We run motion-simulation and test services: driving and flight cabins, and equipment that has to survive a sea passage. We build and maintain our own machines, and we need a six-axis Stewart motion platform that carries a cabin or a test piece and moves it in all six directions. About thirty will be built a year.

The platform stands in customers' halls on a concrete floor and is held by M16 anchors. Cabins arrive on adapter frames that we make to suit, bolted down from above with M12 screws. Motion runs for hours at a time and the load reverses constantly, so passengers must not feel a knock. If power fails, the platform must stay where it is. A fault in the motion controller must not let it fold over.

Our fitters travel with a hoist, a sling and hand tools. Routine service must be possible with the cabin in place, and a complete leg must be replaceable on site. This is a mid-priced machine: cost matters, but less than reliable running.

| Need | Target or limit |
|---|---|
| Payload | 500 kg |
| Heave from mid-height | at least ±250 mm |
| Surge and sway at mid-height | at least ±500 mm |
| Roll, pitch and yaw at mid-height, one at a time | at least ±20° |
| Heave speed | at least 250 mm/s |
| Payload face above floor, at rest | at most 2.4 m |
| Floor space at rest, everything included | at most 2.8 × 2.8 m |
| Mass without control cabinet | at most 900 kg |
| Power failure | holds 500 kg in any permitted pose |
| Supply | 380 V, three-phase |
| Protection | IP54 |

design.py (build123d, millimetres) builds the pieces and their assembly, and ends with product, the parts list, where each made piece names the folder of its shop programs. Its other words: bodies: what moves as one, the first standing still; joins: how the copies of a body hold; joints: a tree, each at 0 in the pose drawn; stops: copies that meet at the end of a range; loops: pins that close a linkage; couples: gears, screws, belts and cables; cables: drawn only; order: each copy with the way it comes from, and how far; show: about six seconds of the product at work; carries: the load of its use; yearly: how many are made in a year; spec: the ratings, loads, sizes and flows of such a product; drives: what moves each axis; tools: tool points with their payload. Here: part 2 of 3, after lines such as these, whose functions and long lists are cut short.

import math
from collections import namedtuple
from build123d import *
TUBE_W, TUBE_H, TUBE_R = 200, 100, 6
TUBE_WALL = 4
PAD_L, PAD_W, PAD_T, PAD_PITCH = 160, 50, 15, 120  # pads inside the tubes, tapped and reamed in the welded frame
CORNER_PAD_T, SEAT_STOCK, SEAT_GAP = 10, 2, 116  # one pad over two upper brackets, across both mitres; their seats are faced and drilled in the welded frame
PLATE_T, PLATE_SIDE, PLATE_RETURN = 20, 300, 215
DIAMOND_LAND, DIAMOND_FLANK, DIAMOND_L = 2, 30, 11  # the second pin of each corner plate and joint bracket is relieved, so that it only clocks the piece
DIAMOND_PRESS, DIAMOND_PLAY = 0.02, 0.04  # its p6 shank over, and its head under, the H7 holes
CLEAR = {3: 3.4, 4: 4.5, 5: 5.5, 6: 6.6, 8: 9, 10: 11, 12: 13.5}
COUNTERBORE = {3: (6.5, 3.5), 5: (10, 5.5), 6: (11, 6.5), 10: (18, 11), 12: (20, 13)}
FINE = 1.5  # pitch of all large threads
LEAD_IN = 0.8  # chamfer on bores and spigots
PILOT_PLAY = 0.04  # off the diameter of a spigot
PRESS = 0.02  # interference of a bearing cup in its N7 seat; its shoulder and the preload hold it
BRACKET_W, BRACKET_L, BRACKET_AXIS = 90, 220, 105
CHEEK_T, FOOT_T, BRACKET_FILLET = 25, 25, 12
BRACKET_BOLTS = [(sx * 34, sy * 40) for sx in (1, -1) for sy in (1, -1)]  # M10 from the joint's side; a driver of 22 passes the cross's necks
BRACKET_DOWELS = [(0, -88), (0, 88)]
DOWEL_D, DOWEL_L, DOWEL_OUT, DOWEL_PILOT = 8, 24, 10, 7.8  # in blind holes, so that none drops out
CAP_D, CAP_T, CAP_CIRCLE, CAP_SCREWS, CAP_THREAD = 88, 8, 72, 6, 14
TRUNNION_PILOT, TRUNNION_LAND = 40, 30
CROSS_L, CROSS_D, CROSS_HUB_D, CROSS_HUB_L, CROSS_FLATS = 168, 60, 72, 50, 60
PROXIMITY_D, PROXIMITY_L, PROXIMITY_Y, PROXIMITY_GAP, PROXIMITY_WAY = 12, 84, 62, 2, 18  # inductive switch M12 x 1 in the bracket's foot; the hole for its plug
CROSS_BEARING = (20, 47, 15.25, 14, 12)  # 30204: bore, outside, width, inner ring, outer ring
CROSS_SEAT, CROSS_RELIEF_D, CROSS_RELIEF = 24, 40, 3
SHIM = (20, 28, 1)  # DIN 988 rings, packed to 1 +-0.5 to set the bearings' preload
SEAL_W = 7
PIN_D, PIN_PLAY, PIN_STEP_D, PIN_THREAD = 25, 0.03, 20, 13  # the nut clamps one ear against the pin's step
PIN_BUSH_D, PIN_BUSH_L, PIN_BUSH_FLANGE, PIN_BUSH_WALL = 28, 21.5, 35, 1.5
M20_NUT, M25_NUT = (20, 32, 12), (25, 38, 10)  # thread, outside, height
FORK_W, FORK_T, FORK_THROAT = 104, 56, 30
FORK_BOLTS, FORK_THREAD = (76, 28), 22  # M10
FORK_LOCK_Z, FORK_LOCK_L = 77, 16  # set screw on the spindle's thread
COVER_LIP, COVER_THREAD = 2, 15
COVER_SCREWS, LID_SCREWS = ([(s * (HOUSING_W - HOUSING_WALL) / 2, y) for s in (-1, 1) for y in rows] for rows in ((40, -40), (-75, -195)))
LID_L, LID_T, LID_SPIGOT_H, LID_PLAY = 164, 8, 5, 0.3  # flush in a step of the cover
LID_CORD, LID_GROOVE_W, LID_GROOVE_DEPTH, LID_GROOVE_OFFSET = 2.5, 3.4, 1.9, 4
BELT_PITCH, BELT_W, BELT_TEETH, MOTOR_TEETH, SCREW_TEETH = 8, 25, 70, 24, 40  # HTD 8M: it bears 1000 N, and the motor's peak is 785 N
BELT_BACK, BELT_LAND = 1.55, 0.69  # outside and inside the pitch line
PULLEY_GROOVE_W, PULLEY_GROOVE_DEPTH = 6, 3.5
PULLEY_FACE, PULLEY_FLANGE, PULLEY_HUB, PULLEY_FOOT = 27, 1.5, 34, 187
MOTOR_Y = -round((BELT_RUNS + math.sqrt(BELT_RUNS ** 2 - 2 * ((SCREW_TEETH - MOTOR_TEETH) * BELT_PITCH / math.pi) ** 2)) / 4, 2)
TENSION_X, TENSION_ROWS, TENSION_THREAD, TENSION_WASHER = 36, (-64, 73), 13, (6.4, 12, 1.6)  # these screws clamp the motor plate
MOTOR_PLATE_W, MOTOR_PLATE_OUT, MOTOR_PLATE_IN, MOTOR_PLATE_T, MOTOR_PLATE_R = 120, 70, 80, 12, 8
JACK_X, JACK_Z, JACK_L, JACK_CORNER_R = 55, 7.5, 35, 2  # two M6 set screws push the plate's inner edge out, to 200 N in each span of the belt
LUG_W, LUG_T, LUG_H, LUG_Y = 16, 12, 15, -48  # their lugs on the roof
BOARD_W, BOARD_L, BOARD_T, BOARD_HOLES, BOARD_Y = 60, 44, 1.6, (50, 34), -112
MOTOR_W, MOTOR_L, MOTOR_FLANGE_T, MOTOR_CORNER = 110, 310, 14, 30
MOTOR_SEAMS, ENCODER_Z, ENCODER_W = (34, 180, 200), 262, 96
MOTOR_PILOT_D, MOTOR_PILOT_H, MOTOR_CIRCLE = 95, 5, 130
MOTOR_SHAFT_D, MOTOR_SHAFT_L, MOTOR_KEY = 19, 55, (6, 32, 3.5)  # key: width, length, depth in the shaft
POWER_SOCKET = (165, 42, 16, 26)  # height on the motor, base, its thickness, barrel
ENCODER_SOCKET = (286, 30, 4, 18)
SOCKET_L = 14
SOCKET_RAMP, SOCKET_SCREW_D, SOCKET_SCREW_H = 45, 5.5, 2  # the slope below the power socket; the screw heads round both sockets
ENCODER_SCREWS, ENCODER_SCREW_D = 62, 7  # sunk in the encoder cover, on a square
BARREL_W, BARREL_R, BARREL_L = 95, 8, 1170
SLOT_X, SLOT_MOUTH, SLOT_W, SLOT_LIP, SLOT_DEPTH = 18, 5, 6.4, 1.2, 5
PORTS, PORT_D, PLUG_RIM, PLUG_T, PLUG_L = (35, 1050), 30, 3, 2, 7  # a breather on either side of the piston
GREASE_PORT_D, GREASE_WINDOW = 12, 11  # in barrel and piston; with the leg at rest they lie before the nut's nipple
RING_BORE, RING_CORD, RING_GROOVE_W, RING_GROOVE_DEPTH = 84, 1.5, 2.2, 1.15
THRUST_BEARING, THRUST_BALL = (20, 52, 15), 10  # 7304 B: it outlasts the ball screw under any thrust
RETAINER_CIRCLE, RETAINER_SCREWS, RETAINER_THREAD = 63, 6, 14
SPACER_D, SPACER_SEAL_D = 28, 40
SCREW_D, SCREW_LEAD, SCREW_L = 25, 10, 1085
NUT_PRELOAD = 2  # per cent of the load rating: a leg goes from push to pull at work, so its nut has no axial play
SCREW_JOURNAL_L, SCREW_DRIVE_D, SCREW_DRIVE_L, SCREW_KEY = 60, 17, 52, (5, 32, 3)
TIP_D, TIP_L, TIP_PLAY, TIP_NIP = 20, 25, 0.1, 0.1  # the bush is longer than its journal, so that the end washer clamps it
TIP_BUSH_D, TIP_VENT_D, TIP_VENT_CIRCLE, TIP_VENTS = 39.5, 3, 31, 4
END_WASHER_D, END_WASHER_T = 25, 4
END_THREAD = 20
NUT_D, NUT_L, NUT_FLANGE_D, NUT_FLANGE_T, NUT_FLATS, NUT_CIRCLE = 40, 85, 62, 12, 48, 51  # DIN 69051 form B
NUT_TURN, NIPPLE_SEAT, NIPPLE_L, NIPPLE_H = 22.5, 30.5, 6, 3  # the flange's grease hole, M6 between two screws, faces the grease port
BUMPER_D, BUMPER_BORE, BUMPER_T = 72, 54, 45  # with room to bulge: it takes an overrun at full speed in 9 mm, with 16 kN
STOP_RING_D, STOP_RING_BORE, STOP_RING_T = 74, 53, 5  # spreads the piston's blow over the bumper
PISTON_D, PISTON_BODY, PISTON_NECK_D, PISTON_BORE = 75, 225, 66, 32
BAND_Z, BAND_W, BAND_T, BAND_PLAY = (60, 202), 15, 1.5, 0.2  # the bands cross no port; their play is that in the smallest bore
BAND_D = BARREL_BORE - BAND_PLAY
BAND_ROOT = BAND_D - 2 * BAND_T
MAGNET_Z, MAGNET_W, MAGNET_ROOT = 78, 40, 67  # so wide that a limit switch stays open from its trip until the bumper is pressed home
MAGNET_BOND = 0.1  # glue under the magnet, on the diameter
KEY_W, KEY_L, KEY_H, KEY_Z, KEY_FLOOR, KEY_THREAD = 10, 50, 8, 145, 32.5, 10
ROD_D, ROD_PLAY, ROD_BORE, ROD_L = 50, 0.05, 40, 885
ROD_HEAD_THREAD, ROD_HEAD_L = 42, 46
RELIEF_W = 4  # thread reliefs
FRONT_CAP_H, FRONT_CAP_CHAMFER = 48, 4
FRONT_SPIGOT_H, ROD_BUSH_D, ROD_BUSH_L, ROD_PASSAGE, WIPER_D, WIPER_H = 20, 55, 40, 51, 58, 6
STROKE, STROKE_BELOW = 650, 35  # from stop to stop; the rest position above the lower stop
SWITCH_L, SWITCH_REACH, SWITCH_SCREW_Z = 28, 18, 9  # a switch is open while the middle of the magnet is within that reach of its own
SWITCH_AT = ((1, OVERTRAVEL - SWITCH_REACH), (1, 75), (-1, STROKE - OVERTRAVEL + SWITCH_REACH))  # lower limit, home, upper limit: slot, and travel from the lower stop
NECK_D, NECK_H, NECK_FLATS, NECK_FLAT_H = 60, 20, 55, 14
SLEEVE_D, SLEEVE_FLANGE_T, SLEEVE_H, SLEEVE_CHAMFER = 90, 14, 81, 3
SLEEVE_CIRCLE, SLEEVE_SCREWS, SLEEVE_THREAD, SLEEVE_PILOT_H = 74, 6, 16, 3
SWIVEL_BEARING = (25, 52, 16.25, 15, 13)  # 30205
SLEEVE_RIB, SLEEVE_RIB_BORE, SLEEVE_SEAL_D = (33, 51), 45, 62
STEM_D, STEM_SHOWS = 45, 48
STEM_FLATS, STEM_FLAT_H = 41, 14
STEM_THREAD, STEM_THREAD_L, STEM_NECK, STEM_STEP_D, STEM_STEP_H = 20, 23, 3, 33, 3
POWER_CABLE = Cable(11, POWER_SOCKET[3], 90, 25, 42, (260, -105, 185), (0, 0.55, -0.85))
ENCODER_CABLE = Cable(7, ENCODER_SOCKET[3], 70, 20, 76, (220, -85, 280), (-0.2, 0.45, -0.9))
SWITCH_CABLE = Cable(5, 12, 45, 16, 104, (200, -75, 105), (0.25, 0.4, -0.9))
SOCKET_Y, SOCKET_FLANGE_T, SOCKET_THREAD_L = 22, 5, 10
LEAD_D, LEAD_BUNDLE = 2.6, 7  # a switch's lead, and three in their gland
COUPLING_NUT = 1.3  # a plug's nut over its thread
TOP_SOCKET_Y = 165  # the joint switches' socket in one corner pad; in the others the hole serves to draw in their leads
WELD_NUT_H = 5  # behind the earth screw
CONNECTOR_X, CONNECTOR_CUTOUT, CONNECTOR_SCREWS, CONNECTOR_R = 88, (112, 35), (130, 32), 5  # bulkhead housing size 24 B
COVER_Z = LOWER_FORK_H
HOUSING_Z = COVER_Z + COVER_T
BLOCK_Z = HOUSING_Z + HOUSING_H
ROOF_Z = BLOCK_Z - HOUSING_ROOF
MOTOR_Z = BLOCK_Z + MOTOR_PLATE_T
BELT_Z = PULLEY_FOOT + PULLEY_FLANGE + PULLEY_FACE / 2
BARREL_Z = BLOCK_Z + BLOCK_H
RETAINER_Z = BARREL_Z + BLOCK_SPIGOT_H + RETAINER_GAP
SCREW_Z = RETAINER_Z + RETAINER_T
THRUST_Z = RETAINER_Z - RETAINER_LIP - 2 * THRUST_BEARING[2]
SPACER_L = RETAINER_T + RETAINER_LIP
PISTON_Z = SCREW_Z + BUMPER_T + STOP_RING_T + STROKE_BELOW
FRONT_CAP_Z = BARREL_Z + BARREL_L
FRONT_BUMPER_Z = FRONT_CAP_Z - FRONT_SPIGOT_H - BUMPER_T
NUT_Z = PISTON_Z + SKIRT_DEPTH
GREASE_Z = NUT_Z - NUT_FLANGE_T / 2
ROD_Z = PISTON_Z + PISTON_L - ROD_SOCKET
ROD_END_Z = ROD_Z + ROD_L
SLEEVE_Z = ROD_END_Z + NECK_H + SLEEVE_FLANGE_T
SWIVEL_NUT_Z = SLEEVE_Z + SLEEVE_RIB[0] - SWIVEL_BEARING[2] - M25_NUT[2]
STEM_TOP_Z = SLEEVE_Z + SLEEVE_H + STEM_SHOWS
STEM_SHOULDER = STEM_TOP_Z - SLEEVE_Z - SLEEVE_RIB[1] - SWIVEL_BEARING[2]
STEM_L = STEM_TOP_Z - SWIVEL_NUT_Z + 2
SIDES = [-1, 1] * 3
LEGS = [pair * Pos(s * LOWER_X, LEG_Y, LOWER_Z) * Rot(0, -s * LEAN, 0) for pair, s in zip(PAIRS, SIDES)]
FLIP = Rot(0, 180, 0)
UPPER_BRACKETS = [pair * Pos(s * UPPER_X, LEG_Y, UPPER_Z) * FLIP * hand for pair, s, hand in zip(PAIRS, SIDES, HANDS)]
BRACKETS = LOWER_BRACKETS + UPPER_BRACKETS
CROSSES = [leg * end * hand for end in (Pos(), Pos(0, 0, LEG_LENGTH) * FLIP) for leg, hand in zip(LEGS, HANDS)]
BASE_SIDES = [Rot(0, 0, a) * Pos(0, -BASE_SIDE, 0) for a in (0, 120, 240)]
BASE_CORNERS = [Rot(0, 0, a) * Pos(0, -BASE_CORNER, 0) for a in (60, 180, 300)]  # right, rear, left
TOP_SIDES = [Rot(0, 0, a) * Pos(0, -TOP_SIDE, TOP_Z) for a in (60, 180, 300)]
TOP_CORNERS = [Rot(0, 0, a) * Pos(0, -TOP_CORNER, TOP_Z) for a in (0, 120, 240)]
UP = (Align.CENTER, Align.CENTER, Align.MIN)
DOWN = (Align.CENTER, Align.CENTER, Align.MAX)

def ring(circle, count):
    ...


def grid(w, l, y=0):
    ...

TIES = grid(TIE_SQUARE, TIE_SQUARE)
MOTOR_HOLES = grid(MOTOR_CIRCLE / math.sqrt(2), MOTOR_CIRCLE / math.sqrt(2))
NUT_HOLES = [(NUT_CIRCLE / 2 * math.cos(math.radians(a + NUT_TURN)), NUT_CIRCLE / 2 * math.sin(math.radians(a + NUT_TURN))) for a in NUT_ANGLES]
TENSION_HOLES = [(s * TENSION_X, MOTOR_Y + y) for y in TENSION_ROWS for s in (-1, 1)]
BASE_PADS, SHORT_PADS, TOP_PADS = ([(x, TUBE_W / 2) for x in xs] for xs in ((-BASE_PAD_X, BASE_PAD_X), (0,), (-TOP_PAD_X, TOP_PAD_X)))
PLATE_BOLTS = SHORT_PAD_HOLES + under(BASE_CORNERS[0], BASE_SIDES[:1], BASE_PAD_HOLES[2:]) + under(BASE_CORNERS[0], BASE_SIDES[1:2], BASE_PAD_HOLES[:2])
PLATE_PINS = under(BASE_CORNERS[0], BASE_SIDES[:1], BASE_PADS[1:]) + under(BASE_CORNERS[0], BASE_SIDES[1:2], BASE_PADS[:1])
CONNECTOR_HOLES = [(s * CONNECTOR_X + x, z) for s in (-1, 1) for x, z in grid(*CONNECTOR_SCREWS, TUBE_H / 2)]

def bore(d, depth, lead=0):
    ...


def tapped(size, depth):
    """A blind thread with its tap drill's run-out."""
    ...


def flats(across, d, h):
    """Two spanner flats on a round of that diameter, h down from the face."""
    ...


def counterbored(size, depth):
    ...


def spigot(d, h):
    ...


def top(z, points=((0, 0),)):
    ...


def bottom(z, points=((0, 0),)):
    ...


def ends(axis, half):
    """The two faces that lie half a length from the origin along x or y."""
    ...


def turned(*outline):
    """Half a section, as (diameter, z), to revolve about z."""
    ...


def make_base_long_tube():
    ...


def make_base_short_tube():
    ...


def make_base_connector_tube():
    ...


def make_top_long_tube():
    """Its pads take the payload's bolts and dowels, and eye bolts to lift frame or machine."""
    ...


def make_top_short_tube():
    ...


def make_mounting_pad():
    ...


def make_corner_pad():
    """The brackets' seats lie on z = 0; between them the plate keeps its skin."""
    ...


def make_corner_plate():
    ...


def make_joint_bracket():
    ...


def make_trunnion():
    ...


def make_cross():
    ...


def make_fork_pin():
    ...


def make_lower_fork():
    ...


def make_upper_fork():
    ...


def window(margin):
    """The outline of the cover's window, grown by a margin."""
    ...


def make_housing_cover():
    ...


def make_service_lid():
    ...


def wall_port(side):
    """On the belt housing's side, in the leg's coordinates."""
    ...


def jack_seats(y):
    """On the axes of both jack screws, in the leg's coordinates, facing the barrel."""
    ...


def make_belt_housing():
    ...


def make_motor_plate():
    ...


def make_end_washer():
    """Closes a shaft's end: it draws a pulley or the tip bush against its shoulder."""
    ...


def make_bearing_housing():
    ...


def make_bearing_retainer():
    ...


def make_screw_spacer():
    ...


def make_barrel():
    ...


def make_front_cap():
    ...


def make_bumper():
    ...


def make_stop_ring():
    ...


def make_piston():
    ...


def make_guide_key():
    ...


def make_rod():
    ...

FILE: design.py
def make_tip_bush():
    with BuildPart() as bush:
        Cylinder(TIP_BUSH_D / 2, TIP_L, align=UP)
        chamfer(bush.edges().filter_by(GeomType.CIRCLE), LEAD_IN)
        with top(TIP_L):
            bore(TIP_D + TIP_PLAY, TIP_L)
        with top(TIP_L, ring(TIP_VENT_CIRCLE, TIP_VENTS)):  # the rod breathes through these
            bore(TIP_VENT_D, TIP_L)
    return bush.part


# Swivel

def make_rod_end():
    c, thread, root, face, pilot = LEAD_IN, ROD_HEAD_THREAD, ROD_HEAD_THREAD - 2.4, NECK_H + SLEEVE_FLANGE_T, SWIVEL_BEARING[1] - PILOT_PLAY
    with BuildPart() as end:
        revolve(turned((0, -ROD_HEAD_L), (root, -ROD_HEAD_L), (thread, 1.2 - ROD_HEAD_L), (thread, -RELIEF_W), (root, -RELIEF_W), (root, 0), (NECK_D - 2 * c, 0), (NECK_D, c), (NECK_D, NECK_H),
                       (SLEEVE_D - 2 * c, NECK_H), (SLEEVE_D, NECK_H + c), (SLEEVE_D, face), (pilot, face), (pilot, face + SLEEVE_PILOT_H - c), (pilot - 2 * c, face + SLEEVE_PILOT_H), (0, face + SLEEVE_PILOT_H)), Axis.Z)
        with bottom(0):
            flats(NECK_FLATS, NECK_D, NECK_FLAT_H)
        with bottom(NECK_H, ring(SLEEVE_CIRCLE, SLEEVE_SCREWS)):
            counterbored(6, SLEEVE_FLANGE_T)
    return end.part


def make_swivel_sleeve():
    with BuildPart() as sleeve:
        Cylinder(SLEEVE_D / 2, SLEEVE_H, align=UP)
        chamfer(sleeve.edges().sort_by(Axis.Z)[-1], SLEEVE_CHAMFER)
        with top(SLEEVE_H):
            bore(SLEEVE_SEAL_D, SEAL_W, LEAD_IN)
            bore(SLEEVE_RIB_BORE, SLEEVE_H)
        with top(SLEEVE_H - SEAL_W):
            bore(SWIVEL_BEARING[1] - PRESS, SLEEVE_H - SEAL_W - SLEEVE_RIB[1], LEAD_IN)
        with bottom(0):
            bore(SWIVEL_BEARING[1] - PRESS, SLEEVE_RIB[0], LEAD_IN)
        with bottom(0, ring(SLEEVE_CIRCLE, SLEEVE_SCREWS)):
            tapped(6, SLEEVE_THREAD)
    return sleeve.part


STEM_RELIEF = STEM_L - M25_NUT[2] - 1  # where the lock nut's thread begins, below the fork


def make_swivel_spindle():
    c, d, root, step = LEAD_IN, SWIVEL_BEARING[0], STEM_THREAD - 2.4, STEM_STEP_H - STEM_SHOULDER
    with BuildPart() as spindle:
        revolve(turned((0, STEM_THREAD_L), (root, STEM_THREAD_L), (STEM_THREAD, STEM_THREAD_L - 1.2), (STEM_THREAD, STEM_NECK), (root, STEM_NECK), (root, 0), (STEM_D, 0), (STEM_D, step + c), (STEM_D - 2 * c, step),
                       (STEM_STEP_D, step), (STEM_STEP_D, -STEM_SHOULDER), (d, -STEM_SHOULDER), (d, RELIEF_W - STEM_RELIEF), (d - 2.4, RELIEF_W - STEM_RELIEF), (d - 2.4, -STEM_RELIEF), (d, -STEM_RELIEF),
                       (d, 1.2 - STEM_L), (d - 2.4, -STEM_L), (0, -STEM_L)), Axis.Z)
        with top(0):
            flats(STEM_FLATS, STEM_D, STEM_FLAT_H)
    return spindle.part


def make_switch_board():
    with BuildPart() as board:
        Box(BOARD_W, BOARD_L, BOARD_T, align=UP)
        with top(BOARD_T, grid(*BOARD_HOLES)):
            bore(3.2, BOARD_T)
    return board.part


# Bought parts

def hexagon(across_flats, z=0):
    with BuildSketch(Plane.XY.offset(z), mode=Mode.PRIVATE) as sketch:
        RegularPolygon(across_flats / 2, 6, major_radius=False)
    return sketch.sketch


def make_cap_screw(d, length):
    head, key = {3: (5.5, 2.5), 4: (7, 3), 5: (8.5, 4), 6: (10, 5), 8: (13, 6), 10: (16, 8), 12: (18, 10)}[d]
    with BuildPart() as screw:
        revolve(turned((0, -length), (0.8 * d, -length), (d, 0.1 * d - length), (d, 0), (head, 0), (head, 0.9 * d), (head - 0.2 * d, d), (0, d)), Axis.Z)
        extrude(hexagon(key, d), -0.55 * d, mode=Mode.SUBTRACT)
    return screw.part


def make_thin_nut(d):
    across, h = {6: (10, 3), 12: (18, 6)}[d]
    with BuildPart() as nut:
        extrude(hexagon(across), h)
        Hole(d / 2)
    return nut.part


def make_button_screw(length):
    with BuildPart() as screw:
        with BuildSketch(Plane.XZ):
            with BuildLine():
                Polyline((2.4, 3.3), (0, 3.3), (0, -length), (2.4, -length), (3, 0.6 - length), (3, 0), (5.25, 0), (5.25, 0.5))
                RadiusArc((5.25, 0.5), (2.4, 3.3), -6)
            make_face()
        revolve(axis=Axis.Z)
        extrude(hexagon(4, 3.3), -2, mode=Mode.SUBTRACT)
    return screw.part


def make_set_screw(d, length):
    with BuildPart() as screw:
        revolve(turned((0, 0), (d, 0), (d, 0.1 * d - length), (0.8 * d, -length), (0, -length)), Axis.Z)
        extrude(hexagon(d / 2), -d / 2, mode=Mode.SUBTRACT)
    return screw.part


def make_dowel():
    with BuildPart() as dowel:
        Cylinder(DOWEL_D / 2, DOWEL_L, align=UP)
        chamfer(dowel.edges().filter_by(GeomType.CIRCLE), 0.1 * DOWEL_D)
    return dowel.part


def make_diamond_pin():
    """Its head bears on two lands and is relieved along x; it is pressed in with x toward the round dowel."""
    c, shank, head, step = LEAD_IN, DOWEL_D + DIAMOND_PRESS, DOWEL_D - DIAMOND_PLAY, DOWEL_L - DIAMOND_L
    slope = math.tan(math.radians(DIAMOND_FLANK))
    apex = (math.sqrt(head ** 2 - DIAMOND_LAND ** 2) + DIAMOND_LAND / slope) / 2
    with BuildPart() as pin:
        revolve(turned((0, 0), (shank - 2 * c, 0), (shank, c), (shank, step), (head, step), (head, DOWEL_L - c), (head - 2 * c, DOWEL_L), (0, DOWEL_L)), Axis.Z)
        with BuildSketch(Plane.XY.offset(step)):
            Circle(DOWEL_D)
            Polygon((apex * slope, 0), (0, apex), (-apex * slope, 0), (0, -apex), align=None, mode=Mode.SUBTRACT)
        extrude(amount=DIAMOND_L, mode=Mode.SUBTRACT)
    return pin.part


def make_ring(inside, outside, h):
    """A washer or a plain bush."""
    with BuildPart() as part:
        Cylinder(outside / 2, h, align=UP)
        Hole(inside / 2)
    return part.part


def make_lock_nut(thread, outside, h):
    """Round and slotted; it bears with its face z = 0."""
    with BuildPart() as nut:
        revolve(turned((thread, 0), (outside - 5, 0), (outside, 2), (outside, h), (thread, h)), Axis.Z)
        with PolarLocations(outside / 2, 4):
            Box(4, 5, h, align=UP, mode=Mode.SUBTRACT)
    return nut.part


def make_parallel_key(width, length, _):
    with BuildPart() as key:
        with BuildSketch():
            SlotOverall(length, width, rotation=90)
        extrude(amount=width)
    return key.part


def raceway(size, z):
    """Diameter of a taper roller bearing's outer raceway, z above the outer ring's back."""
    return size[1] - 10.5 + 0.46 * z


def make_taper_cup(size):
    _, outside, _, _, w = size
    with BuildPart() as cup:
        revolve(turned((raceway(size, 0), 0), (outside - 2, 0), (outside, 1), (outside, w), (raceway(size, w), w)), Axis.Z)
    return cup.part


def make_taper_cone(size):
    """Inner ring with its rollers and cage, drawn as their envelope."""
    d, _, t, b, w = size
    with BuildPart() as cone:
        revolve(turned((d, t - b), (d + 6, t - b), (d + 6, t - b + 1), (raceway(size, t - b + 1) - 0.08, t - b + 1), (raceway(size, w) - 0.08, w), (d + 12, w + 1), (d + 12, t), (d + 2, t), (d, t - 1)), Axis.Z)
    return cone.part


def make_thrust_outer_ring():
    d, outside, w = THRUST_BEARING
    with BuildPart() as part:
        add(make_ring(outside - THRUST_BALL, outside, w))
        with top(w / 2):
            Torus((d + outside) / 4, THRUST_BALL / 2 + 0.04, mode=Mode.SUBTRACT)
    return part.part


def make_thrust_inner_ring():
    """With the envelope of its balls."""
    d, outside, w = THRUST_BEARING
    with BuildPart() as part:
        add(make_ring(d, d + THRUST_BALL, w))
        with top(w / 2):
            Torus((d + outside) / 4, THRUST_BALL / 2)
    return part.part


def make_shaft_seal(shaft, outside):
    """The air side lies on z = 0."""
    w = SEAL_W
    with BuildPart() as seal:
        revolve(turned((shaft + 3, 0), (outside, 0), (outside, w), (outside - 3, w), (outside - 3, 2), (shaft + 4.5, 2), (shaft + 4.5, w - 0.5), (shaft + 3, w - 0.5), (shaft, w - 2), (shaft, w - 2.5), (shaft + 2.6, 2)), Axis.Z)
    return seal.part


def make_pin_bush():
    t, l = PIN_BUSH_WALL, PIN_BUSH_L
    with BuildPart() as bush:
        revolve(turned((PIN_D + 2, t), (PIN_BUSH_FLANGE, t), (PIN_BUSH_FLANGE, 0), (PIN_BUSH_D, 0), (PIN_BUSH_D, t - l + 0.6), (PIN_BUSH_D - 0.6, t - l), (PIN_D, t - l), (PIN_D, t - 1)), Axis.Z)
    return bush.part


def make_wiper():
    d = ROD_D - ROD_PLAY
    with BuildPart() as wiper:
        revolve(turned((ROD_PASSAGE + 1, 0), (WIPER_D, 0), (WIPER_D, WIPER_H), (d + 4, WIPER_H), (d + 1, WIPER_H + 3), (d, WIPER_H + 3), (d, WIPER_H + 1.5), (ROD_PASSAGE + 1, WIPER_H - 2)), Axis.Z)
    return wiper.part


def make_o_ring():
    with BuildPart() as o_ring:
        Torus((RING_BORE + RING_CORD) / 2, RING_CORD / 2)
    return o_ring.part


def make_lid_o_ring():
    """As it lies round the window."""
    with BuildPart() as o_ring:
        path = window(LID_GROOVE_OFFSET).face().outer_wire()
        with BuildSketch(Plane(path @ 0, z_dir=path % 0)):
            Circle(LID_CORD / 2)
        sweep(path=path)
    return o_ring.part


def make_weld_nut():
    with BuildPart() as nut:
        extrude(hexagon(11), WELD_NUT_H)
        Hole(6 / 2)
    return nut.part


def make_band(inside, outside, width):
    """A strip laid round the piston, with a gap between its ends."""
    with BuildPart() as band:
        add(make_ring(inside, outside, width))
        with Locations((0, outside / 2, 0)):
            Box(2, outside / 2, width, align=UP, mode=Mode.SUBTRACT)
    return band.part


def make_port_plug(d):
    head = d + 2 * PLUG_RIM
    with BuildPart() as plug:
        revolve(turned((0, -PLUG_L), (d - 2, -PLUG_L), (d, 1 - PLUG_L), (d, 0), (head, 0), (head, PLUG_T / 2), (head - PLUG_T, PLUG_T), (0, PLUG_T)), Axis.Z)
        extrude(hexagon(min(d / 2, 10), PLUG_T), -5, mode=Mode.SUBTRACT)
    return plug.part


def make_grease_nipple():
    """Funnel type, for a pointed nozzle; it seats on z = 0."""
    with BuildPart() as nipple:
        Cylinder(6 / 2, NIPPLE_L, align=DOWN)
        extrude(hexagon(7), NIPPLE_H)
        with top(NIPPLE_H):
            bore(2, NIPPLE_H + NIPPLE_L, 1.5)
    return nipple.part


def key_seat(shaft_d, key, z):
    """Where a parallel key lies, on the +y side of a shaft."""
    return Pos(0, shaft_d / 2 - key[2], z) * Rot(-90, 0, 0)


SCREW_END = -SCREW_JOURNAL_L - SCREW_DRIVE_L
SCREW_TIP = SCREW_L + TIP_L - TIP_NIP
NIPPLE_FACE = Pos(0, 0, -NUT_FLANGE_T / 2) * ends("x", NIPPLE_SEAT)[1]
SCREW_KEY_SEAT = key_seat(SCREW_DRIVE_D, SCREW_KEY, SCREW_END + SCREW_DRIVE_L / 2)
MOTOR_KEY_SEAT = key_seat(MOTOR_SHAFT_D, MOTOR_KEY, -(MOTOR_SHAFT_L + MOTOR_PILOT_H) / 2)


def make_ball_screw():
    """Its shoulder lies on z = 0; the ball track is drawn plain."""
    j, tip = THRUST_BEARING[0], SCREW_TIP
    with BuildPart() as screw:
        revolve(turned((0, SCREW_END), (SCREW_DRIVE_D - 1, SCREW_END), (SCREW_DRIVE_D, SCREW_END + 0.5), (SCREW_DRIVE_D, -SCREW_JOURNAL_L), (j, -SCREW_JOURNAL_L), (j, 0), (SCREW_D, 0),
                       (SCREW_D, SCREW_L), (TIP_D, SCREW_L), (TIP_D, tip - 0.5), (TIP_D - 1, tip), (0, tip)), Axis.Z)
        with Locations(Pos(0, 0, tip), Pos(0, 0, SCREW_END) * FLIP):
            bore(6, END_THREAD)
        add(SCREW_KEY_SEAT * make_parallel_key(*SCREW_KEY), mode=Mode.SUBTRACT)
    return screw.part


def make_ball_nut():
    """The flange seats with its face z = 0."""
    with BuildPart() as nut:
        Cylinder(NUT_FLANGE_D / 2, NUT_FLANGE_T, align=DOWN)
        Box(NUT_FLANGE_D + 2, NUT_FLATS, NUT_FLANGE_T, rotation=(0, 0, NUT_TURN), align=DOWN, mode=Mode.INTERSECT)
        spigot(NUT_D - 0.02, NUT_L - NUT_FLANGE_T)
        with top(0, NUT_HOLES):
            bore(CLEAR[6], NUT_FLANGE_T)
        Hole(SCREW_D / 2 + 0.2)
        with Locations(NIPPLE_FACE):  # the grease hole, open to the ball track
            Cylinder(GREASE_WINDOW / 2, 1, align=UP, mode=Mode.SUBTRACT)
            bore(6, NIPPLE_L + 3)
            bore(3, NIPPLE_SEAT)
    return nut.part


def pitch_radius(teeth):
    return teeth * BELT_PITCH / (2 * math.pi)


def belt_point(s, h):
    """The point s along the belt from where it leaves the screw's pulley, and h outside the pitch line."""
    r1, r2, c = pitch_radius(SCREW_TEETH), pitch_radius(MOTOR_TEETH), -MOTOR_Y
    a = math.asin((r1 - r2) / c)
    run, wrap = c * math.cos(a), r2 * (math.pi - 2 * a)
    if s < run:
        return (r1 + h) * math.cos(a) - s * math.sin(a), -(r1 + h) * math.sin(a) - s * math.cos(a)
    if s < run + wrap:
        t = -a - (s - run) / r2
        return (r2 + h) * math.cos(t), MOTOR_Y + (r2 + h) * math.sin(t)
    if s < 2 * run + wrap:
        x, y = belt_point(2 * run + wrap - s, h)
        return -x, y
    t = math.pi + a - (s - 2 * run - wrap) / r1
    return (r1 + h) * math.cos(t), (r1 + h) * math.sin(t)


def make_belt():
    tooth = [(-2.9, 0), (-2.4, 1.6), (-1.8, 2.6), (-1, 3.2), (1, 3.2), (1.8, 2.6), (2.4, 1.6), (2.9, 0)]
    inside = [belt_point((k + 0.5) * BELT_PITCH + u, -BELT_LAND - depth) for k in range(BELT_TEETH) for u, depth in tooth]
    with BuildPart() as belt:
        with BuildSketch():
            with BuildLine():
                r1, r2 = pitch_radius(SCREW_TEETH) + BELT_BACK, pitch_radius(MOTOR_TEETH) + BELT_BACK
                a = math.asin((r1 - r2) / -MOTOR_Y)
                (x1, y1), (x2, y2) = (r1 * math.cos(a), -r1 * math.sin(a)), (r2 * math.cos(a), MOTOR_Y - r2 * math.sin(a))
                ThreePointArc((x1, y1), (0, r1), (-x1, y1))
                Line((-x1, y1), (-x2, y2))
                ThreePointArc((-x2, y2), (0, MOTOR_Y - r2), (x2, y2))
                Line((x2, y2), (x1, y1))
            make_face()
            Polygon(*inside[::-1], align=None, mode=Mode.SUBTRACT)
        extrude(amount=BELT_W / 2, both=True)
    return belt.part


def groove_angle(y):
    """Where a tooth of the belt lies in the pulley that stands at y."""
    teeth = [belt_point((k + 0.5) * BELT_PITCH, 0) for k in range(BELT_TEETH)]
    px, py = (min if y else max)(teeth, key=lambda p: p[1])
    return math.degrees(math.atan2(py - y, px))


def make_pulley(teeth, y, shaft_d, key, length, flanged):
    """Its outer face lies on z = 0; the hub reaches up to the shaft's shoulder. The belt slips off sideways over the one without flanges."""
    tip = pitch_radius(teeth) - BELT_LAND
    with BuildPart() as pulley:
        with BuildSketch():
            Circle(tip)
            with PolarLocations(tip, teeth, groove_angle(y)):
                SlotOverall(2 * PULLEY_GROOVE_DEPTH, PULLEY_GROOVE_W, mode=Mode.SUBTRACT)
        extrude(amount=PULLEY_FACE + 2 * PULLEY_FLANGE)
        if flanged:
            with Locations((0, 0, 0), (0, 0, PULLEY_FLANGE + PULLEY_FACE)):
                Cylinder(tip + 3, PULLEY_FLANGE, align=UP)
        Cylinder(PULLEY_HUB / 2, length, align=UP)
        Hole(shaft_d / 2)
        Box(key[0], shaft_d / 2 - key[2] + key[0] + 0.3, length, align=(Align.CENTER, Align.MIN, Align.MIN), mode=Mode.SUBTRACT)
    return pulley.part


def octagon(width, corner, z):
    with BuildSketch(Plane.XY.offset(z), mode=Mode.PRIVATE) as sketch:
        Rectangle(width, width)
        chamfer(sketch.vertices(), corner)
        fillet(sketch.vertices(), 4)
    return sketch.sketch


def socket_face(socket):
    """The seat of a connector on the motor's outer side."""
    return Pos(0, 0, socket[0]) * ends("y", (MOTOR_W if socket[0] < ENCODER_Z else ENCODER_W) / 2 + socket[2])[1]


def make_servo_motor():
    """The flange seats on z = 0; above it stand stator, brake and encoder cover."""
    with BuildPart() as motor:
        with BuildSketch():
            RectangleRounded(MOTOR_W, MOTOR_W, MOTOR_PLATE_R)
        extrude(amount=MOTOR_FLANGE_T)
        extrude(octagon(MOTOR_W - 3, MOTOR_CORNER, 0), ENCODER_Z)
        for low, high in zip((0, *MOTOR_SEAMS), (*MOTOR_SEAMS, ENCODER_Z)):
            extrude(octagon(MOTOR_W, MOTOR_CORNER, low + 1), high - low - 1)
        extrude(octagon(ENCODER_W, ENCODER_W / 5, ENCODER_Z), MOTOR_L - ENCODER_Z)
        chamfer(motor.faces().sort_by(Axis.Z)[-1].edges(), 3)
        with bottom(0):
            spigot(MOTOR_PILOT_D - PILOT_PLAY, MOTOR_PILOT_H)
        for socket in (POWER_SOCKET, ENCODER_SOCKET):
            with Locations(socket_face(socket)):
                Box(socket[1], socket[1], socket[2] + 2, align=DOWN)
                Cylinder(socket[3] / 2, SOCKET_L, align=UP)
                with Locations(*grid(socket[1] - SOCKET_SCREW_D - 1, socket[1] - SOCKET_SCREW_D - 1)):
                    Cylinder(SOCKET_SCREW_D / 2, SOCKET_SCREW_H, align=UP)
        with BuildSketch(Plane.YZ):
            foot = POWER_SOCKET[0] - POWER_SOCKET[1] / 2
            Polygon((-MOTOR_W / 2, foot - SOCKET_RAMP), (-MOTOR_W / 2, foot), (-MOTOR_W / 2 - POWER_SOCKET[2], foot), align=None)
        extrude(amount=POWER_SOCKET[1] / 2, both=True)
        with top(MOTOR_L, grid(ENCODER_SCREWS, ENCODER_SCREWS)):
            bore(ENCODER_SCREW_D + 1.5, 4)
        with top(MOTOR_L - 4, grid(ENCODER_SCREWS, ENCODER_SCREWS)):
            Cylinder(ENCODER_SCREW_D / 2, 3.5, align=UP)
        with top(MOTOR_FLANGE_T, MOTOR_HOLES):
            bore(CLEAR[8], MOTOR_FLANGE_T)
        with bottom(-MOTOR_PILOT_H):
            bore(MOTOR_SHAFT_D + 6.1, ENCODER_Z)
    return motor.part


def make_motor_shaft():
    d, end = MOTOR_SHAFT_D, -MOTOR_SHAFT_L
    with BuildPart() as shaft:
        revolve(turned((0, end), (d - 1, end), (d, end + 0.5), (d, -MOTOR_PILOT_H - 1), (d + 6, -MOTOR_PILOT_H - 1), (d + 6, ENCODER_Z - MOTOR_PILOT_H - 0.1), (0, ENCODER_Z - MOTOR_PILOT_H - 0.1)), Axis.Z)
        with bottom(end):
            bore(6, END_THREAD)
        add(MOTOR_KEY_SEAT * make_parallel_key(*MOTOR_KEY), mode=Mode.SUBTRACT)
    return shaft.part


def plug_sizes(cable):
    """Height of an angled plug's elbow over the socket's seat, and the length of its tail."""
    return SOCKET_L + 0.7 * cable.coupling, 1.5 * cable.coupling + 2 * cable.d


def make_angled_plug(cable):
    """Its coupling nut stands on z = 0; the cable leaves along +x."""
    d, (elbow, tail) = cable.coupling, plug_sizes(cable)
    with BuildPart() as plug:
        Cylinder(COUPLING_NUT * d / 2, SOCKET_L + 2, align=UP)
        Cylinder(d / 2, elbow, align=UP)
        with Locations(Pos(0, 0, elbow) * Rot(0, 90, 0)):
            Sphere(d / 2 + 1)
            Cylinder(d / 2 - 1, 1.2 * d, align=UP)
            Cone(d / 2 - 2, cable.d / 2 + 1, tail, align=UP)
        with bottom(0):
            bore(d, SOCKET_L + 1)
    return plug.part


def make_straight_plug(cable):
    """Its coupling nut stands on z = 0; above it come cable clamp and bend protector."""
    d, clamp = cable.coupling, 0.6 * cable.plug_l
    with BuildPart() as plug:
        revolve(turned((0, SOCKET_L + 1), (d, SOCKET_L + 1), (d, 0), (COUPLING_NUT * d, 0), (COUPLING_NUT * d, SOCKET_L + 2), (d, SOCKET_L + 2), (d, clamp), (d - 3, clamp), (cable.d + 2, cable.plug_l), (0, cable.plug_l)), Axis.Z)
    return plug.part


def make_panel_socket(cable):
    """It screws into a wall, and seats on z = 0."""
    with BuildPart() as socket:
        revolve(turned((0, -SOCKET_THREAD_L), (cable.thread - 1.4, -SOCKET_THREAD_L), (cable.thread, 0.7 - SOCKET_THREAD_L), (cable.thread, 0), (0, 0)), Axis.Z)
        extrude(hexagon(cable.thread + 4), SOCKET_FLANGE_T)
        Cylinder(cable.coupling / 2, SOCKET_FLANGE_T + SOCKET_L, align=UP)
    return socket.part


def make_joint_switch():
    """Its sensing face lies on z = 0; the plug screws on to its far end."""
    with BuildPart() as switch:
        Cylinder(PROXIMITY_D / 2, PROXIMITY_L, align=DOWN)
        chamfer(switch.edges().filter_by(GeomType.CIRCLE), 0.5)
    return switch.part


def make_gland(thread, cable_d):
    """It seats on z = 0, its thread pointing down."""
    h = thread + 7
    with BuildPart() as gland:
        revolve(turned((0, -8), (thread - 1.4, -8), (thread, -7.3), (thread, h - 3), (thread - 3, h), (0, h)), Axis.Z)
        extrude(hexagon(thread + 4), 5)
        extrude(hexagon(thread + 4, 9), h - 14)
        Hole(cable_d / 2 + 0.1)
    return gland.part


SWITCH_SCREW_SEAT = Pos(0, 0, SWITCH_SCREW_Z) * ends("y", SLOT_DEPTH)[1]


def make_reed_switch():
    """The T-slot's floor is y = 0; its screw bears there and lifts the shoulders against the slot's lips."""
    with BuildPart() as switch:
        with Locations((0, -0.2, 0)):
            Box(SLOT_W - 0.2, SLOT_DEPTH - SLOT_LIP - 0.2, SWITCH_L, align=(Align.CENTER, Align.MAX, Align.CENTER))
            Box(SLOT_MOUTH - 0.2, SLOT_DEPTH - 0.2, SWITCH_L, align=(Align.CENTER, Align.MAX, Align.CENTER))
        with Locations(SWITCH_SCREW_SEAT):
            bore(2.5, SLOT_DEPTH)
    return switch.part


def make_bulkhead_connector():
    """The flange seats on z = 0; the insert's terminals reach into the tube."""
    (w, h), (pitch_w, pitch_h) = CONNECTOR_CUTOUT, CONNECTOR_SCREWS
    with BuildPart() as connector:
        with BuildSketch():
            RectangleRounded(pitch_w + 10, pitch_h + 11, 4)
            with Locations(*grid(pitch_w, pitch_h)):
                Circle(CLEAR[4] / 2, mode=Mode.SUBTRACT)
        extrude(amount=4)
        with BuildSketch():
            RectangleRounded(w + 8, h + 8, CONNECTOR_R)
        extrude(amount=28)
        with BuildSketch():
            RectangleRounded(w - 2, h - 2, CONNECTOR_R)
        extrude(amount=-15)
        with BuildSketch(Plane.XY.offset(28)):
            RectangleRounded(w, h, CONNECTOR_R)
            Rectangle(w - 12, h - 8, mode=Mode.SUBTRACT)
        extrude(amount=-16, mode=Mode.SUBTRACT)
    return connector.part


def make_ring_terminal():
    """The barrel points along +x."""
    with BuildPart() as terminal:
        Cylinder(6, 1, align=UP)
        Box(14, 5, 1, align=(Align.MIN, Align.CENTER, Align.MIN))
        with Locations(Pos(10, 0, 3) * Rot(0, 90, 0)):
            Cylinder(3, 12, align=UP)
        Hole(6.4 / 2)
    return terminal.part

# Assembly

def copies(part, frames, *places):
    return [frame * place * part for frame in frames for place in places or [Pos()]]


def upright(z, points=((0, 0),)):
    return [Pos(x, y, z) for x, y in points]


def hanging(z, points=((0, 0),)):
    return [Pos(x, y, z) * FLIP for x, y in points]


def shifted(points, y):
    return [(px, py + y) for px, py in points]


def plug_seat(socket, side):
    """An angled plug on the motor, its tail toward the base's corner."""
    return Pos(0, MOTOR_Y, MOTOR_Z) * socket_face(socket) * Rot(0, 0, 90 - 90 * side)


def socket_seats(cable):
    """For each leg, the socket in its corner plate."""
    return [BASE_CORNERS[(k - 1) // 2 % 3] * Pos(-s * cable.x, SOCKET_Y, TUBE_H + PLATE_T) for k, s in enumerate(SIDES)]


PAD_Z = TUBE_H - TUBE_WALL - PAD_T
TIP_Z = SCREW_Z + SCREW_L
BOARD_Z = COVER_Z + LID_T + LID_SPIGOT_H
WASHER_SEATS = [Pos(0, MOTOR_Y, PULLEY_FOOT) * FLIP, Pos(0, 0, PULLEY_FOOT) * FLIP, Pos(0, 0, TIP_Z + TIP_L)]  # motor pulley, drive pulley, tip
SWITCH_SPOTS = [(slot * SLOT_X, SLOT_DEPTH - BARREL_W / 2, PISTON_Z - STROKE_BELOW + MAGNET_Z + MAGNET_W / 2 + travel) for slot, travel in SWITCH_AT]
SWIVEL_SEATS = [Pos(0, 0, SLEEVE_Z + SLEEVE_RIB[0]) * FLIP, Pos(0, 0, SLEEVE_Z + SLEEVE_RIB[1])]
CROSS_SEATS = ends("y", CROSS_L / 2 - CROSS_SEAT)
CAP_FACES = ends("y", BRACKET_L / 2)
DIAMOND_SEAT = Pos(*BRACKET_DOWELS[1], DOWEL_L - DOWEL_OUT - BRACKET_AXIS) * FLIP * Rot(0, 0, 90)  # in a bracket's foot
REAR_FACE = BASE_CORNERS[1] * Rot(90, 0, 0)  # x along the connector tube, y up, z outward
EARTH_SEAT = REAR_FACE * Pos(0, TUBE_H / 2, 0) * Rot(0, 0, 90)
PORT_SEATS = [Pos(0, 0, BARREL_Z + z) * ends("x", BARREL_W / 2)[0] for z in PORTS]
LEAD_PORTS, SOCKET_PORTS = ([leg * wall_port(hand * s) for leg, s in zip(LEGS, SIDES)] for hand in (-1, 1))
ON_SOCKET = Pos(0, 0, SOCKET_FLANGE_T)
PROXIMITY_FACE = Pos(0, PROXIMITY_Y, -CROSS_HUB_D / 2 - PROXIMITY_GAP)
PROXIMITY_PLUG = PROXIMITY_FACE * FLIP * Pos(0, 0, PROXIMITY_L - SOCKET_L)
TOP_PORTS = [corner * Pos(0, TOP_SOCKET_Y, -CORNER_PAD_T - SEAT_STOCK) * FLIP for corner in TOP_CORNERS]  # the socket stands in the second

if __name__ == "__main__":
    pad, m20_nut, o_ring, m6_screw, cover_screw = make_mounting_pad(), make_lock_nut(*M20_NUT), make_o_ring(), make_cap_screw(6, 20), make_cap_screw(6, 30)
    power_plug, encoder_plug, switch_plug = make_angled_plug(POWER_CABLE), make_angled_plug(ENCODER_CABLE), make_straight_plug(SWITCH_CABLE)
    power_socket, switch_socket, connector, dowel = make_panel_socket(POWER_CABLE), make_panel_socket(SWITCH_CABLE), make_bulkhead_connector(), make_dowel()
    diamond_pin = make_diamond_pin()
    assembly = Compound(children=[
        *copies(make_base_long_tube(), BASE_SIDES),  # Base long tube
        *copies(make_base_short_tube(), BASE_CORNERS[::2]),  # Base short tube
        BASE_CORNERS[1] * make_base_connector_tube(),  # Base connector tube-1
        *copies(make_top_long_tube(), TOP_SIDES),  # Top long tube
        *copies(make_top_short_tube(), TOP_CORNERS),  # Top short tube
        *copies(pad, BASE_SIDES, *upright(PAD_Z, BASE_PADS)),  # Mounting pad
        *copies(pad, BASE_CORNERS, *upright(PAD_Z, SHORT_PADS)),  # Mounting pad
        *copies(pad, TOP_SIDES, *upright(PAD_Z, TOP_PADS)),  # Mounting pad
        *copies(make_corner_pad(), TOP_CORNERS, Pos(0, 0, -CORNER_PAD_T)),  # Corner pad
        *copies(make_corner_plate(), BASE_CORNERS, Pos(0, 0, TUBE_H)),  # Corner plate
        *copies(make_cap_screw(12, 25), BASE_CORNERS, *upright(TUBE_H + PLATE_T - COUNTERBORE[12][1], PLATE_BOLTS)),  # Plate bolt
        *copies(dowel, BASE_CORNERS, *upright(TUBE_H + DOWEL_OUT - DOWEL_L, PLATE_PINS[:1])),  # Plate dowel
        *copies(diamond_pin, BASE_CORNERS, *upright(TUBE_H + DOWEL_OUT - DOWEL_L, PLATE_PINS[1:])),  # Diamond pin
        *copies(make_joint_bracket(), BRACKETS),  # Joint bracket
        *copies(make_cap_screw(10, 40), BRACKETS, *upright(FOOT_T - BRACKET_AXIS, BRACKET_BOLTS)),  # Bracket bolt
        *copies(dowel, BRACKETS, *upright(-BRACKET_AXIS - DOWEL_OUT, BRACKET_DOWELS[:1])),  # Dowel
        *copies(diamond_pin, BRACKETS, DIAMOND_SEAT),  # Diamond pin
        *copies(make_trunnion(), BRACKETS, *CAP_FACES),  # Trunnion
        *copies(make_button_screw(20), BRACKETS, *[face * p for face in CAP_FACES for p in upright(CAP_T, ring(CAP_CIRCLE, CAP_SCREWS))]),  # Trunnion screw
        *copies(make_cross(), CROSSES),  # Cross
        *copies(make_taper_cup(CROSS_BEARING), CROSSES, *CROSS_SEATS),  # Cross bearing cup
        *copies(make_taper_cone(CROSS_BEARING), CROSSES, *CROSS_SEATS),  # Cross bearing cone
        *copies(make_ring(*SHIM), CROSSES, *[seat * Pos(0, 0, CROSS_BEARING[2]) for seat in CROSS_SEATS]),  # Shim
        *copies(make_shaft_seal(TRUNNION_LAND, CROSS_BEARING[1]), CROSSES, *[face * FLIP for face in ends("y", CROSS_L / 2)]),  # Cross seal
        *copies(make_pin_bush(), CROSSES, *ends("x", CROSS_FLATS / 2)),  # Pin bush
        *copies(make_fork_pin(), CROSSES, ends("x", 0)[0]),  # Fork pin
        *copies(m20_nut, CROSSES, ends("x", FORK_W / 2)[1]),  # Pin nut
        *copies(make_joint_switch(), UPPER_BRACKETS, PROXIMITY_FACE),  # Joint switch
        *copies(make_thin_nut(PROXIMITY_D), UPPER_BRACKETS, Pos(0, PROXIMITY_Y, FOOT_T - BRACKET_AXIS)),  # Joint switch nut
        *copies(switch_plug, UPPER_BRACKETS, PROXIMITY_PLUG),  # Joint switch plug
        TOP_PORTS[1] * power_socket,  # Top socket-1
        *copies(make_port_plug(POWER_CABLE.thread), TOP_PORTS[::2]),  # Blanking plug
        *copies(make_lower_fork(), CROSSES[:6]),  # Lower fork
        *copies(make_cap_screw(10, 25), LEGS, *upright(HOUSING_Z + COVER_LIP - COUNTERBORE[10][1], grid(*FORK_BOLTS))),  # Fork screw
        *copies(make_housing_cover(), LEGS, Pos(0, 0, COVER_Z)),  # Housing cover
        *copies(cover_screw, LEGS, *hanging(COVER_Z, COVER_SCREWS)),  # Cover screw
        *copies(make_service_lid(), LEGS, Pos(0, 0, COVER_Z)),  # Service lid
        *copies(make_lid_o_ring(), LEGS, Pos(0, 0, COVER_Z + LID_T - LID_GROOVE_DEPTH / 2)),  # Lid O-ring
        *copies(cover_screw, LEGS, *hanging(COVER_Z, LID_SCREWS)),  # Lid screw
        *copies(make_belt_housing(), LEGS, Pos(0, 0, HOUSING_Z)),  # Belt housing
        *copies(make_cap_screw(10, 80), LEGS, *hanging(ROOF_Z + COUNTERBORE[10][1], TIES)),  # Rear tie screw
        *copies(make_motor_plate(), LEGS, Pos(0, MOTOR_Y, BLOCK_Z)),  # Motor plate
        *copies(o_ring, LEGS, Pos(0, MOTOR_Y, BLOCK_Z - RING_GROOVE_DEPTH / 2)),  # Plate O-ring
        *copies(make_ring(*TENSION_WASHER), LEGS, *upright(MOTOR_Z, TENSION_HOLES)),  # Tension washer
        *copies(make_cap_screw(6, 25), LEGS, *upright(MOTOR_Z + TENSION_WASHER[2], TENSION_HOLES)),  # Tension screw
        *copies(make_set_screw(6, JACK_L), LEGS, *jack_seats(MOTOR_Y + MOTOR_PLATE_IN + JACK_L)),  # Jack screw
        *copies(make_thin_nut(6), LEGS, *[seat * FLIP for seat in jack_seats(LUG_Y - LUG_T / 2)]),  # Jack nut
        *copies(make_servo_motor(), LEGS, Pos(0, MOTOR_Y, MOTOR_Z)),  # Servo motor
        *copies(make_motor_shaft(), LEGS, Pos(0, MOTOR_Y, MOTOR_Z)),  # Motor shaft
        *copies(make_cap_screw(8, 25), LEGS, *upright(MOTOR_Z + MOTOR_FLANGE_T, shifted(MOTOR_HOLES, MOTOR_Y))),  # Motor screw
        *copies(make_parallel_key(*MOTOR_KEY), LEGS, Pos(0, MOTOR_Y, MOTOR_Z) * MOTOR_KEY_SEAT),  # Motor key
        *copies(make_pulley(MOTOR_TEETH, MOTOR_Y, MOTOR_SHAFT_D, MOTOR_KEY, MOTOR_Z - MOTOR_PILOT_H - 1 - PULLEY_FOOT, flanged=True), LEGS, Pos(0, MOTOR_Y, PULLEY_FOOT)),  # Motor pulley
        *copies(make_belt(), LEGS, Pos(0, 0, BELT_Z)),  # Belt
        *copies(make_parallel_key(*SCREW_KEY), LEGS, Pos(0, 0, SCREW_Z) * SCREW_KEY_SEAT),  # Drive key
        *copies(make_pulley(SCREW_TEETH, 0, SCREW_DRIVE_D, SCREW_KEY, SCREW_Z - SCREW_JOURNAL_L - PULLEY_FOOT, flanged=False), LEGS, Pos(0, 0, PULLEY_FOOT)),  # Drive pulley
        *copies(make_end_washer(), LEGS, *WASHER_SEATS),  # End washer
        *copies(m6_screw, LEGS, *[seat * Pos(0, 0, END_WASHER_T) for seat in WASHER_SEATS]),  # End screw
        *copies(make_bearing_housing(), LEGS, Pos(0, 0, BLOCK_Z)),  # Bearing housing
        *copies(make_thrust_outer_ring(), LEGS, Pos(0, 0, THRUST_Z), Pos(0, 0, THRUST_Z + THRUST_BEARING[2])),  # Thrust bearing outer ring
        *copies(make_thrust_inner_ring(), LEGS, Pos(0, 0, THRUST_Z), Pos(0, 0, THRUST_Z + THRUST_BEARING[2])),  # Thrust bearing inner ring
        *copies(m20_nut, LEGS, Pos(0, 0, THRUST_Z) * FLIP),  # Thrust nut
        *copies(make_screw_spacer(), LEGS, Pos(0, 0, SCREW_Z - SPACER_L)),  # Screw spacer
        *copies(make_bearing_retainer(), LEGS, Pos(0, 0, RETAINER_Z)),  # Bearing retainer
        *copies(make_cap_screw(5, 16), LEGS, *upright(SCREW_Z - COUNTERBORE[5][1], ring(RETAINER_CIRCLE, RETAINER_SCREWS))),  # Retainer screw
        *copies(make_shaft_seal(SPACER_D, SPACER_SEAL_D), LEGS, Pos(0, 0, SCREW_Z - SEAL_W - 1)),  # Retainer seal
        *copies(make_ball_screw(), LEGS, Pos(0, 0, SCREW_Z)),  # Ball screw
        *copies(make_ball_nut(), LEGS, Pos(0, 0, NUT_Z)),  # Ball nut
        *copies(make_cap_screw(6, 25), LEGS, *hanging(NUT_Z - NUT_FLANGE_T, NUT_HOLES)),  # Flange screw
        *copies(make_grease_nipple(), LEGS, Pos(0, 0, NUT_Z) * NIPPLE_FACE),  # Grease nipple
        *copies(make_tip_bush(), LEGS, Pos(0, 0, TIP_Z)),  # Tip bush
        *copies(make_piston(), LEGS, Pos(0, 0, PISTON_Z)),  # Piston
        *copies(make_band(BAND_ROOT, BAND_D, BAND_W - 0.2), LEGS, *[Pos(0, 0, PISTON_Z + z + 0.1) for z in BAND_Z]),  # Guide band
        *copies(make_band(MAGNET_ROOT + MAGNET_BOND, PISTON_D - 1, MAGNET_W - 0.2), LEGS, Pos(0, 0, PISTON_Z + MAGNET_Z + 0.1)),  # Magnet band
        *copies(make_guide_key(), LEGS, Pos(0, KEY_FLOOR, PISTON_Z + KEY_Z) * Rot(-90, 0, 0)),  # Guide key
        *copies(make_cap_screw(3, 12), LEGS, Pos(0, 0, PISTON_Z + KEY_Z) * ends("y", KEY_FLOOR + KEY_H - COUNTERBORE[3][1])[0]),  # Key screw
        *copies(make_rod(), LEGS, Pos(0, 0, ROD_Z)),  # Rod
        *copies(make_bumper(), LEGS, Pos(0, 0, SCREW_Z), Pos(0, 0, FRONT_BUMPER_Z)),  # Bumper
        *copies(make_stop_ring(), LEGS, Pos(0, 0, SCREW_Z + BUMPER_T), Pos(0, 0, FRONT_BUMPER_Z - STOP_RING_T)),  # Stop ring
        *copies(o_ring, LEGS, Pos(0, 0, BARREL_Z - RING_GROOVE_DEPTH / 2), Pos(0, 0, FRONT_CAP_Z + RING_GROOVE_DEPTH / 2)),  # Barrel O-ring
        *copies(make_barrel(), LEGS, Pos(0, 0, BARREL_Z)),  # Barrel
        *copies(make_port_plug(GREASE_PORT_D), LEGS, Pos(0, 0, GREASE_Z) * ends("x", BARREL_W / 2)[1]),  # Grease plug
        *copies(make_port_plug(PORT_D), LEGS, *PORT_SEATS),  # Breather
        *copies(make_front_cap(), LEGS, Pos(0, 0, FRONT_CAP_Z)),  # Front cap
        *copies(make_cap_screw(10, 60), LEGS, *upright(FRONT_CAP_Z + FRONT_CAP_H - COUNTERBORE[10][1], TIES)),  # Front tie screw
        *copies(make_ring(ROD_D, ROD_BUSH_D, ROD_BUSH_L), LEGS, Pos(0, 0, FRONT_CAP_Z - FRONT_SPIGOT_H)),  # Rod bush
        *copies(make_wiper(), LEGS, Pos(0, 0, FRONT_CAP_Z + FRONT_CAP_H - WIPER_H)),  # Wiper
        *copies(make_rod_end(), LEGS, Pos(0, 0, ROD_END_Z)),  # Rod end
        *copies(m6_screw, LEGS, *hanging(ROD_END_Z + NECK_H + COUNTERBORE[6][1], ring(SLEEVE_CIRCLE, SLEEVE_SCREWS))),  # Sleeve screw
        *copies(make_swivel_sleeve(), LEGS, Pos(0, 0, SLEEVE_Z)),  # Swivel sleeve
        *copies(make_taper_cup(SWIVEL_BEARING), LEGS, *SWIVEL_SEATS),  # Swivel bearing cup
        *copies(make_taper_cone(SWIVEL_BEARING), LEGS, *SWIVEL_SEATS),  # Swivel bearing cone
        *copies(make_shaft_seal(STEM_D, SLEEVE_SEAL_D), LEGS, Pos(0, 0, SLEEVE_Z + SLEEVE_H) * FLIP),  # Swivel seal
        *copies(make_swivel_spindle(), LEGS, Pos(0, 0, STEM_TOP_Z)),  # Swivel spindle
        *copies(make_lock_nut(*M25_NUT), LEGS, Pos(0, 0, SWIVEL_NUT_Z + M25_NUT[2]) * FLIP),  # Swivel nut
        *copies(make_upper_fork(), CROSSES[6:]),  # Upper fork
        *copies(make_set_screw(6, FORK_LOCK_L), CROSSES[6:], Pos(0, 0, FORK_LOCK_Z) * ends("y", STEM_THREAD / 2 + FORK_LOCK_L)[0]),  # Fork set screw
        *copies(make_reed_switch(), LEGS, *[Pos(*spot) for spot in SWITCH_SPOTS]),  # Reed switch
        *copies(make_set_screw(2.5, SLOT_DEPTH), LEGS, *[Pos(*spot) * SWITCH_SCREW_SEAT for spot in SWITCH_SPOTS]),  # Switch screw
        *copies(make_switch_board(), LEGS, Pos(0, BOARD_Y, BOARD_Z)),  # Switch board
        *copies(make_cap_screw(3, 8), LEGS, *upright(BOARD_Z + BOARD_T, grid(*BOARD_HOLES, BOARD_Y))),  # Board screw
        *copies(make_gland(SWITCH_CABLE.thread, LEAD_BUNDLE), LEAD_PORTS),  # Lead gland
        *copies(switch_socket, SOCKET_PORTS),  # Housing socket
        *copies(switch_plug, SOCKET_PORTS, ON_SOCKET),  # Housing plug
        *[leg * plug_seat(POWER_SOCKET, s) * power_plug for leg, s in zip(LEGS, SIDES)],  # Power plug
        *[leg * plug_seat(ENCODER_SOCKET, s) * encoder_plug for leg, s in zip(LEGS, SIDES)],  # Encoder plug
        *copies(power_socket, socket_seats(POWER_CABLE)),  # Power socket
        *copies(make_panel_socket(ENCODER_CABLE), socket_seats(ENCODER_CABLE)),  # Encoder socket
        *copies(switch_socket, socket_seats(SWITCH_CABLE)),  # Switch socket
        *copies(make_straight_plug(POWER_CABLE), socket_seats(POWER_CABLE), ON_SOCKET),  # Base power plug
        *copies(make_straight_plug(ENCODER_CABLE), socket_seats(ENCODER_CABLE), ON_SOCKET),  # Base encoder plug
        *copies(switch_plug, socket_seats(SWITCH_CABLE), ON_SOCKET),  # Base switch plug
        REAR_FACE * Pos(-CONNECTOR_X, TUBE_H / 2, 0) * connector,  # Power connector-1
        REAR_FACE * Pos(CONNECTOR_X, TUBE_H / 2, 0) * connector,  # Signal connector-1
        *copies(make_cap_screw(4, 10), [REAR_FACE], *upright(4, CONNECTOR_HOLES)),  # Connector screw
        EARTH_SEAT * Pos(0, 0, -TUBE_WALL - WELD_NUT_H) * make_weld_nut(),  # Earth nut-1
        EARTH_SEAT * make_ring_terminal(),  # Earth terminal-1
        EARTH_SEAT * Pos(0, 0, 1) * make_cap_screw(6, 10),  # Earth screw-1
    ])


# Product

def at(frame, x=0, y=0, z=0):
    return [round(v, 5) for v in (frame * Pos(x, y, z)).position]


def way(frame, x, y, z):
    return [round(v, 8) for v in ((frame * Pos(x, y, z)).position - frame.position).normalized()]


# Copies of a piece in one leg, joint or corner, where there are several
SHARE = {"Plate bolt": 6, "Jack screw": 2, "Jack nut": 2, "Stop ring": 2, "Breather": 2, "Bracket bolt": 4, "Shim": 2, "Trunnion": 2, "Trunnion screw": 2 * CAP_SCREWS, "Cross bearing cup": 2, "Cross bearing cone": 2, "Cross seal": 2, "Pin bush": 2,
         "Fork screw": 4, "Cover screw": 4, "Lid screw": 4, "End washer": 3, "End screw": 3, "Tension washer": 4, "Rear tie screw": 4, "Front tie screw": 4, "Tension screw": 4, "Motor screw": 4, "Thrust bearing outer ring": 2, "Thrust bearing inner ring": 2,
         "Retainer screw": RETAINER_SCREWS, "Flange screw": len(NUT_HOLES), "Guide band": 2, "Bumper": 2, "Barrel O-ring": 2, "Sleeve screw": SLEEVE_SCREWS, "Swivel bearing cup": 2, "Swivel bearing cone": 2,
         "Reed switch": len(SWITCH_AT), "Switch screw": len(SWITCH_AT), "Board screw": 4, "Connector screw": len(CONNECTOR_HOLES)}


def of(k, *pieces):
    """The copies of these pieces in leg, joint or corner k; joints 0 to 5 are the lower ones."""
    return [f"{piece}-{k * SHARE.get(piece, 1) + i + 1}" for piece in pieces for i in range(SHARE.get(piece, 1))]


def foot_pins(j):
    """The round dowel and the diamond pin of bracket j; the first diamond pins are the corner plates'."""
    return of(j, "Dowel") + of(len(BASE_CORNERS) + j, "Diamond pin")


def thread(male, d, pitch, start, end):
    return {"male": male, "d": d, "pitch": pitch, "from": [0, 0, start] if isinstance(start, (int, float)) else start, "to": [0, 0, end] if isinstance(end, (int, float)) else end}


def made(name, material, finish, **more):
    return {name: {"folder": name.lower().replace(" ", "_"), "material": material, "finish": finish, **more}}


def bought(name, what, material, finish, grams, **more):
    return {name: {"bought": what, "material": material, "finish": finish, "grams": grams, **more}}


def screws(size, *names, finish="blackened steel"):
    return {name: {"bought": size, "finish": finish} for name in names}


def panel_socket(name, cable, poles, grams, plugged=True):
    coupling = [thread(True, cable.coupling, 1, SOCKET_FLANGE_T, SOCKET_FLANGE_T + SOCKET_L)] if plugged else []
    return bought(name, f"panel socket M{cable.coupling}, keyed, screw-in M{cable.thread} x 1.5, IP67, {poles}", "brass", "nickel", grams, threads=[thread(True, cable.thread, FINE, 0, -SOCKET_THREAD_L), *coupling])


def cable_plug(name, form, cable, poles, grams):
    return bought(name, f"{form} cable plug M{cable.coupling}, keyed, with cable clamp and bend protector, {poles}", "zinc", BLACK, grams, threads=[thread(False, cable.coupling, 1, 0, SOCKET_L)])


def port_plug(name, what, d, grams):
    return bought(name, f"flat {what} M{d} x 1.5 with captive nbr seal, hexagon socket", "aluminium", "aluminium", grams, threads=[thread(True, d, FINE, 0, -PLUG_L)])


OLIVE, BLACK, BLACKENED, ANODISED = "#8b8a70 paint", "#17181a paint", "#1c1d20 blackened steel", "#1b1c1f anodised aluminium"
S235, C45, CRMO, ALU = "mild steel S235", "steel C45", "alloy steel 42CrMo4", "aluminium 6061-T6"
MOTOR = "AC servo motor, 110 flange, 380 V 2.5 kW, 8 N m at 3000 rpm, 24 N m peak, with 24 V spring brake of 10 N m and 17-bit multi-turn absolute encoder"
BALL_SCREW = f"ball screw and nut {SCREW_D} x {SCREW_LEAD}, thread {SCREW_L} long, ends machined, 29 kN, preloaded to {NUT_PRELOAD}% by oversize balls"
CROSS_TAPER, SWIVEL_TAPER = "taper roller bearing 30204, 20 x 47 x 15.25", "taper roller bearing 30205, 25 x 52 x 16.25"
THRUST = "angular contact ball bearing 7304 B, 20 x 52 x 15, greased and sealed, matched for pairs"
BEARING_STEEL, LINED = "bearing steel 100Cr6", "mild steel strip with sintered bronze and PTFE lining"
SOCKET_THREADS = [thread(True, s[3], 1, at(socket_face(s)), at(socket_face(s), z=SOCKET_L)) for s in (POWER_SOCKET, ENCODER_SOCKET)]
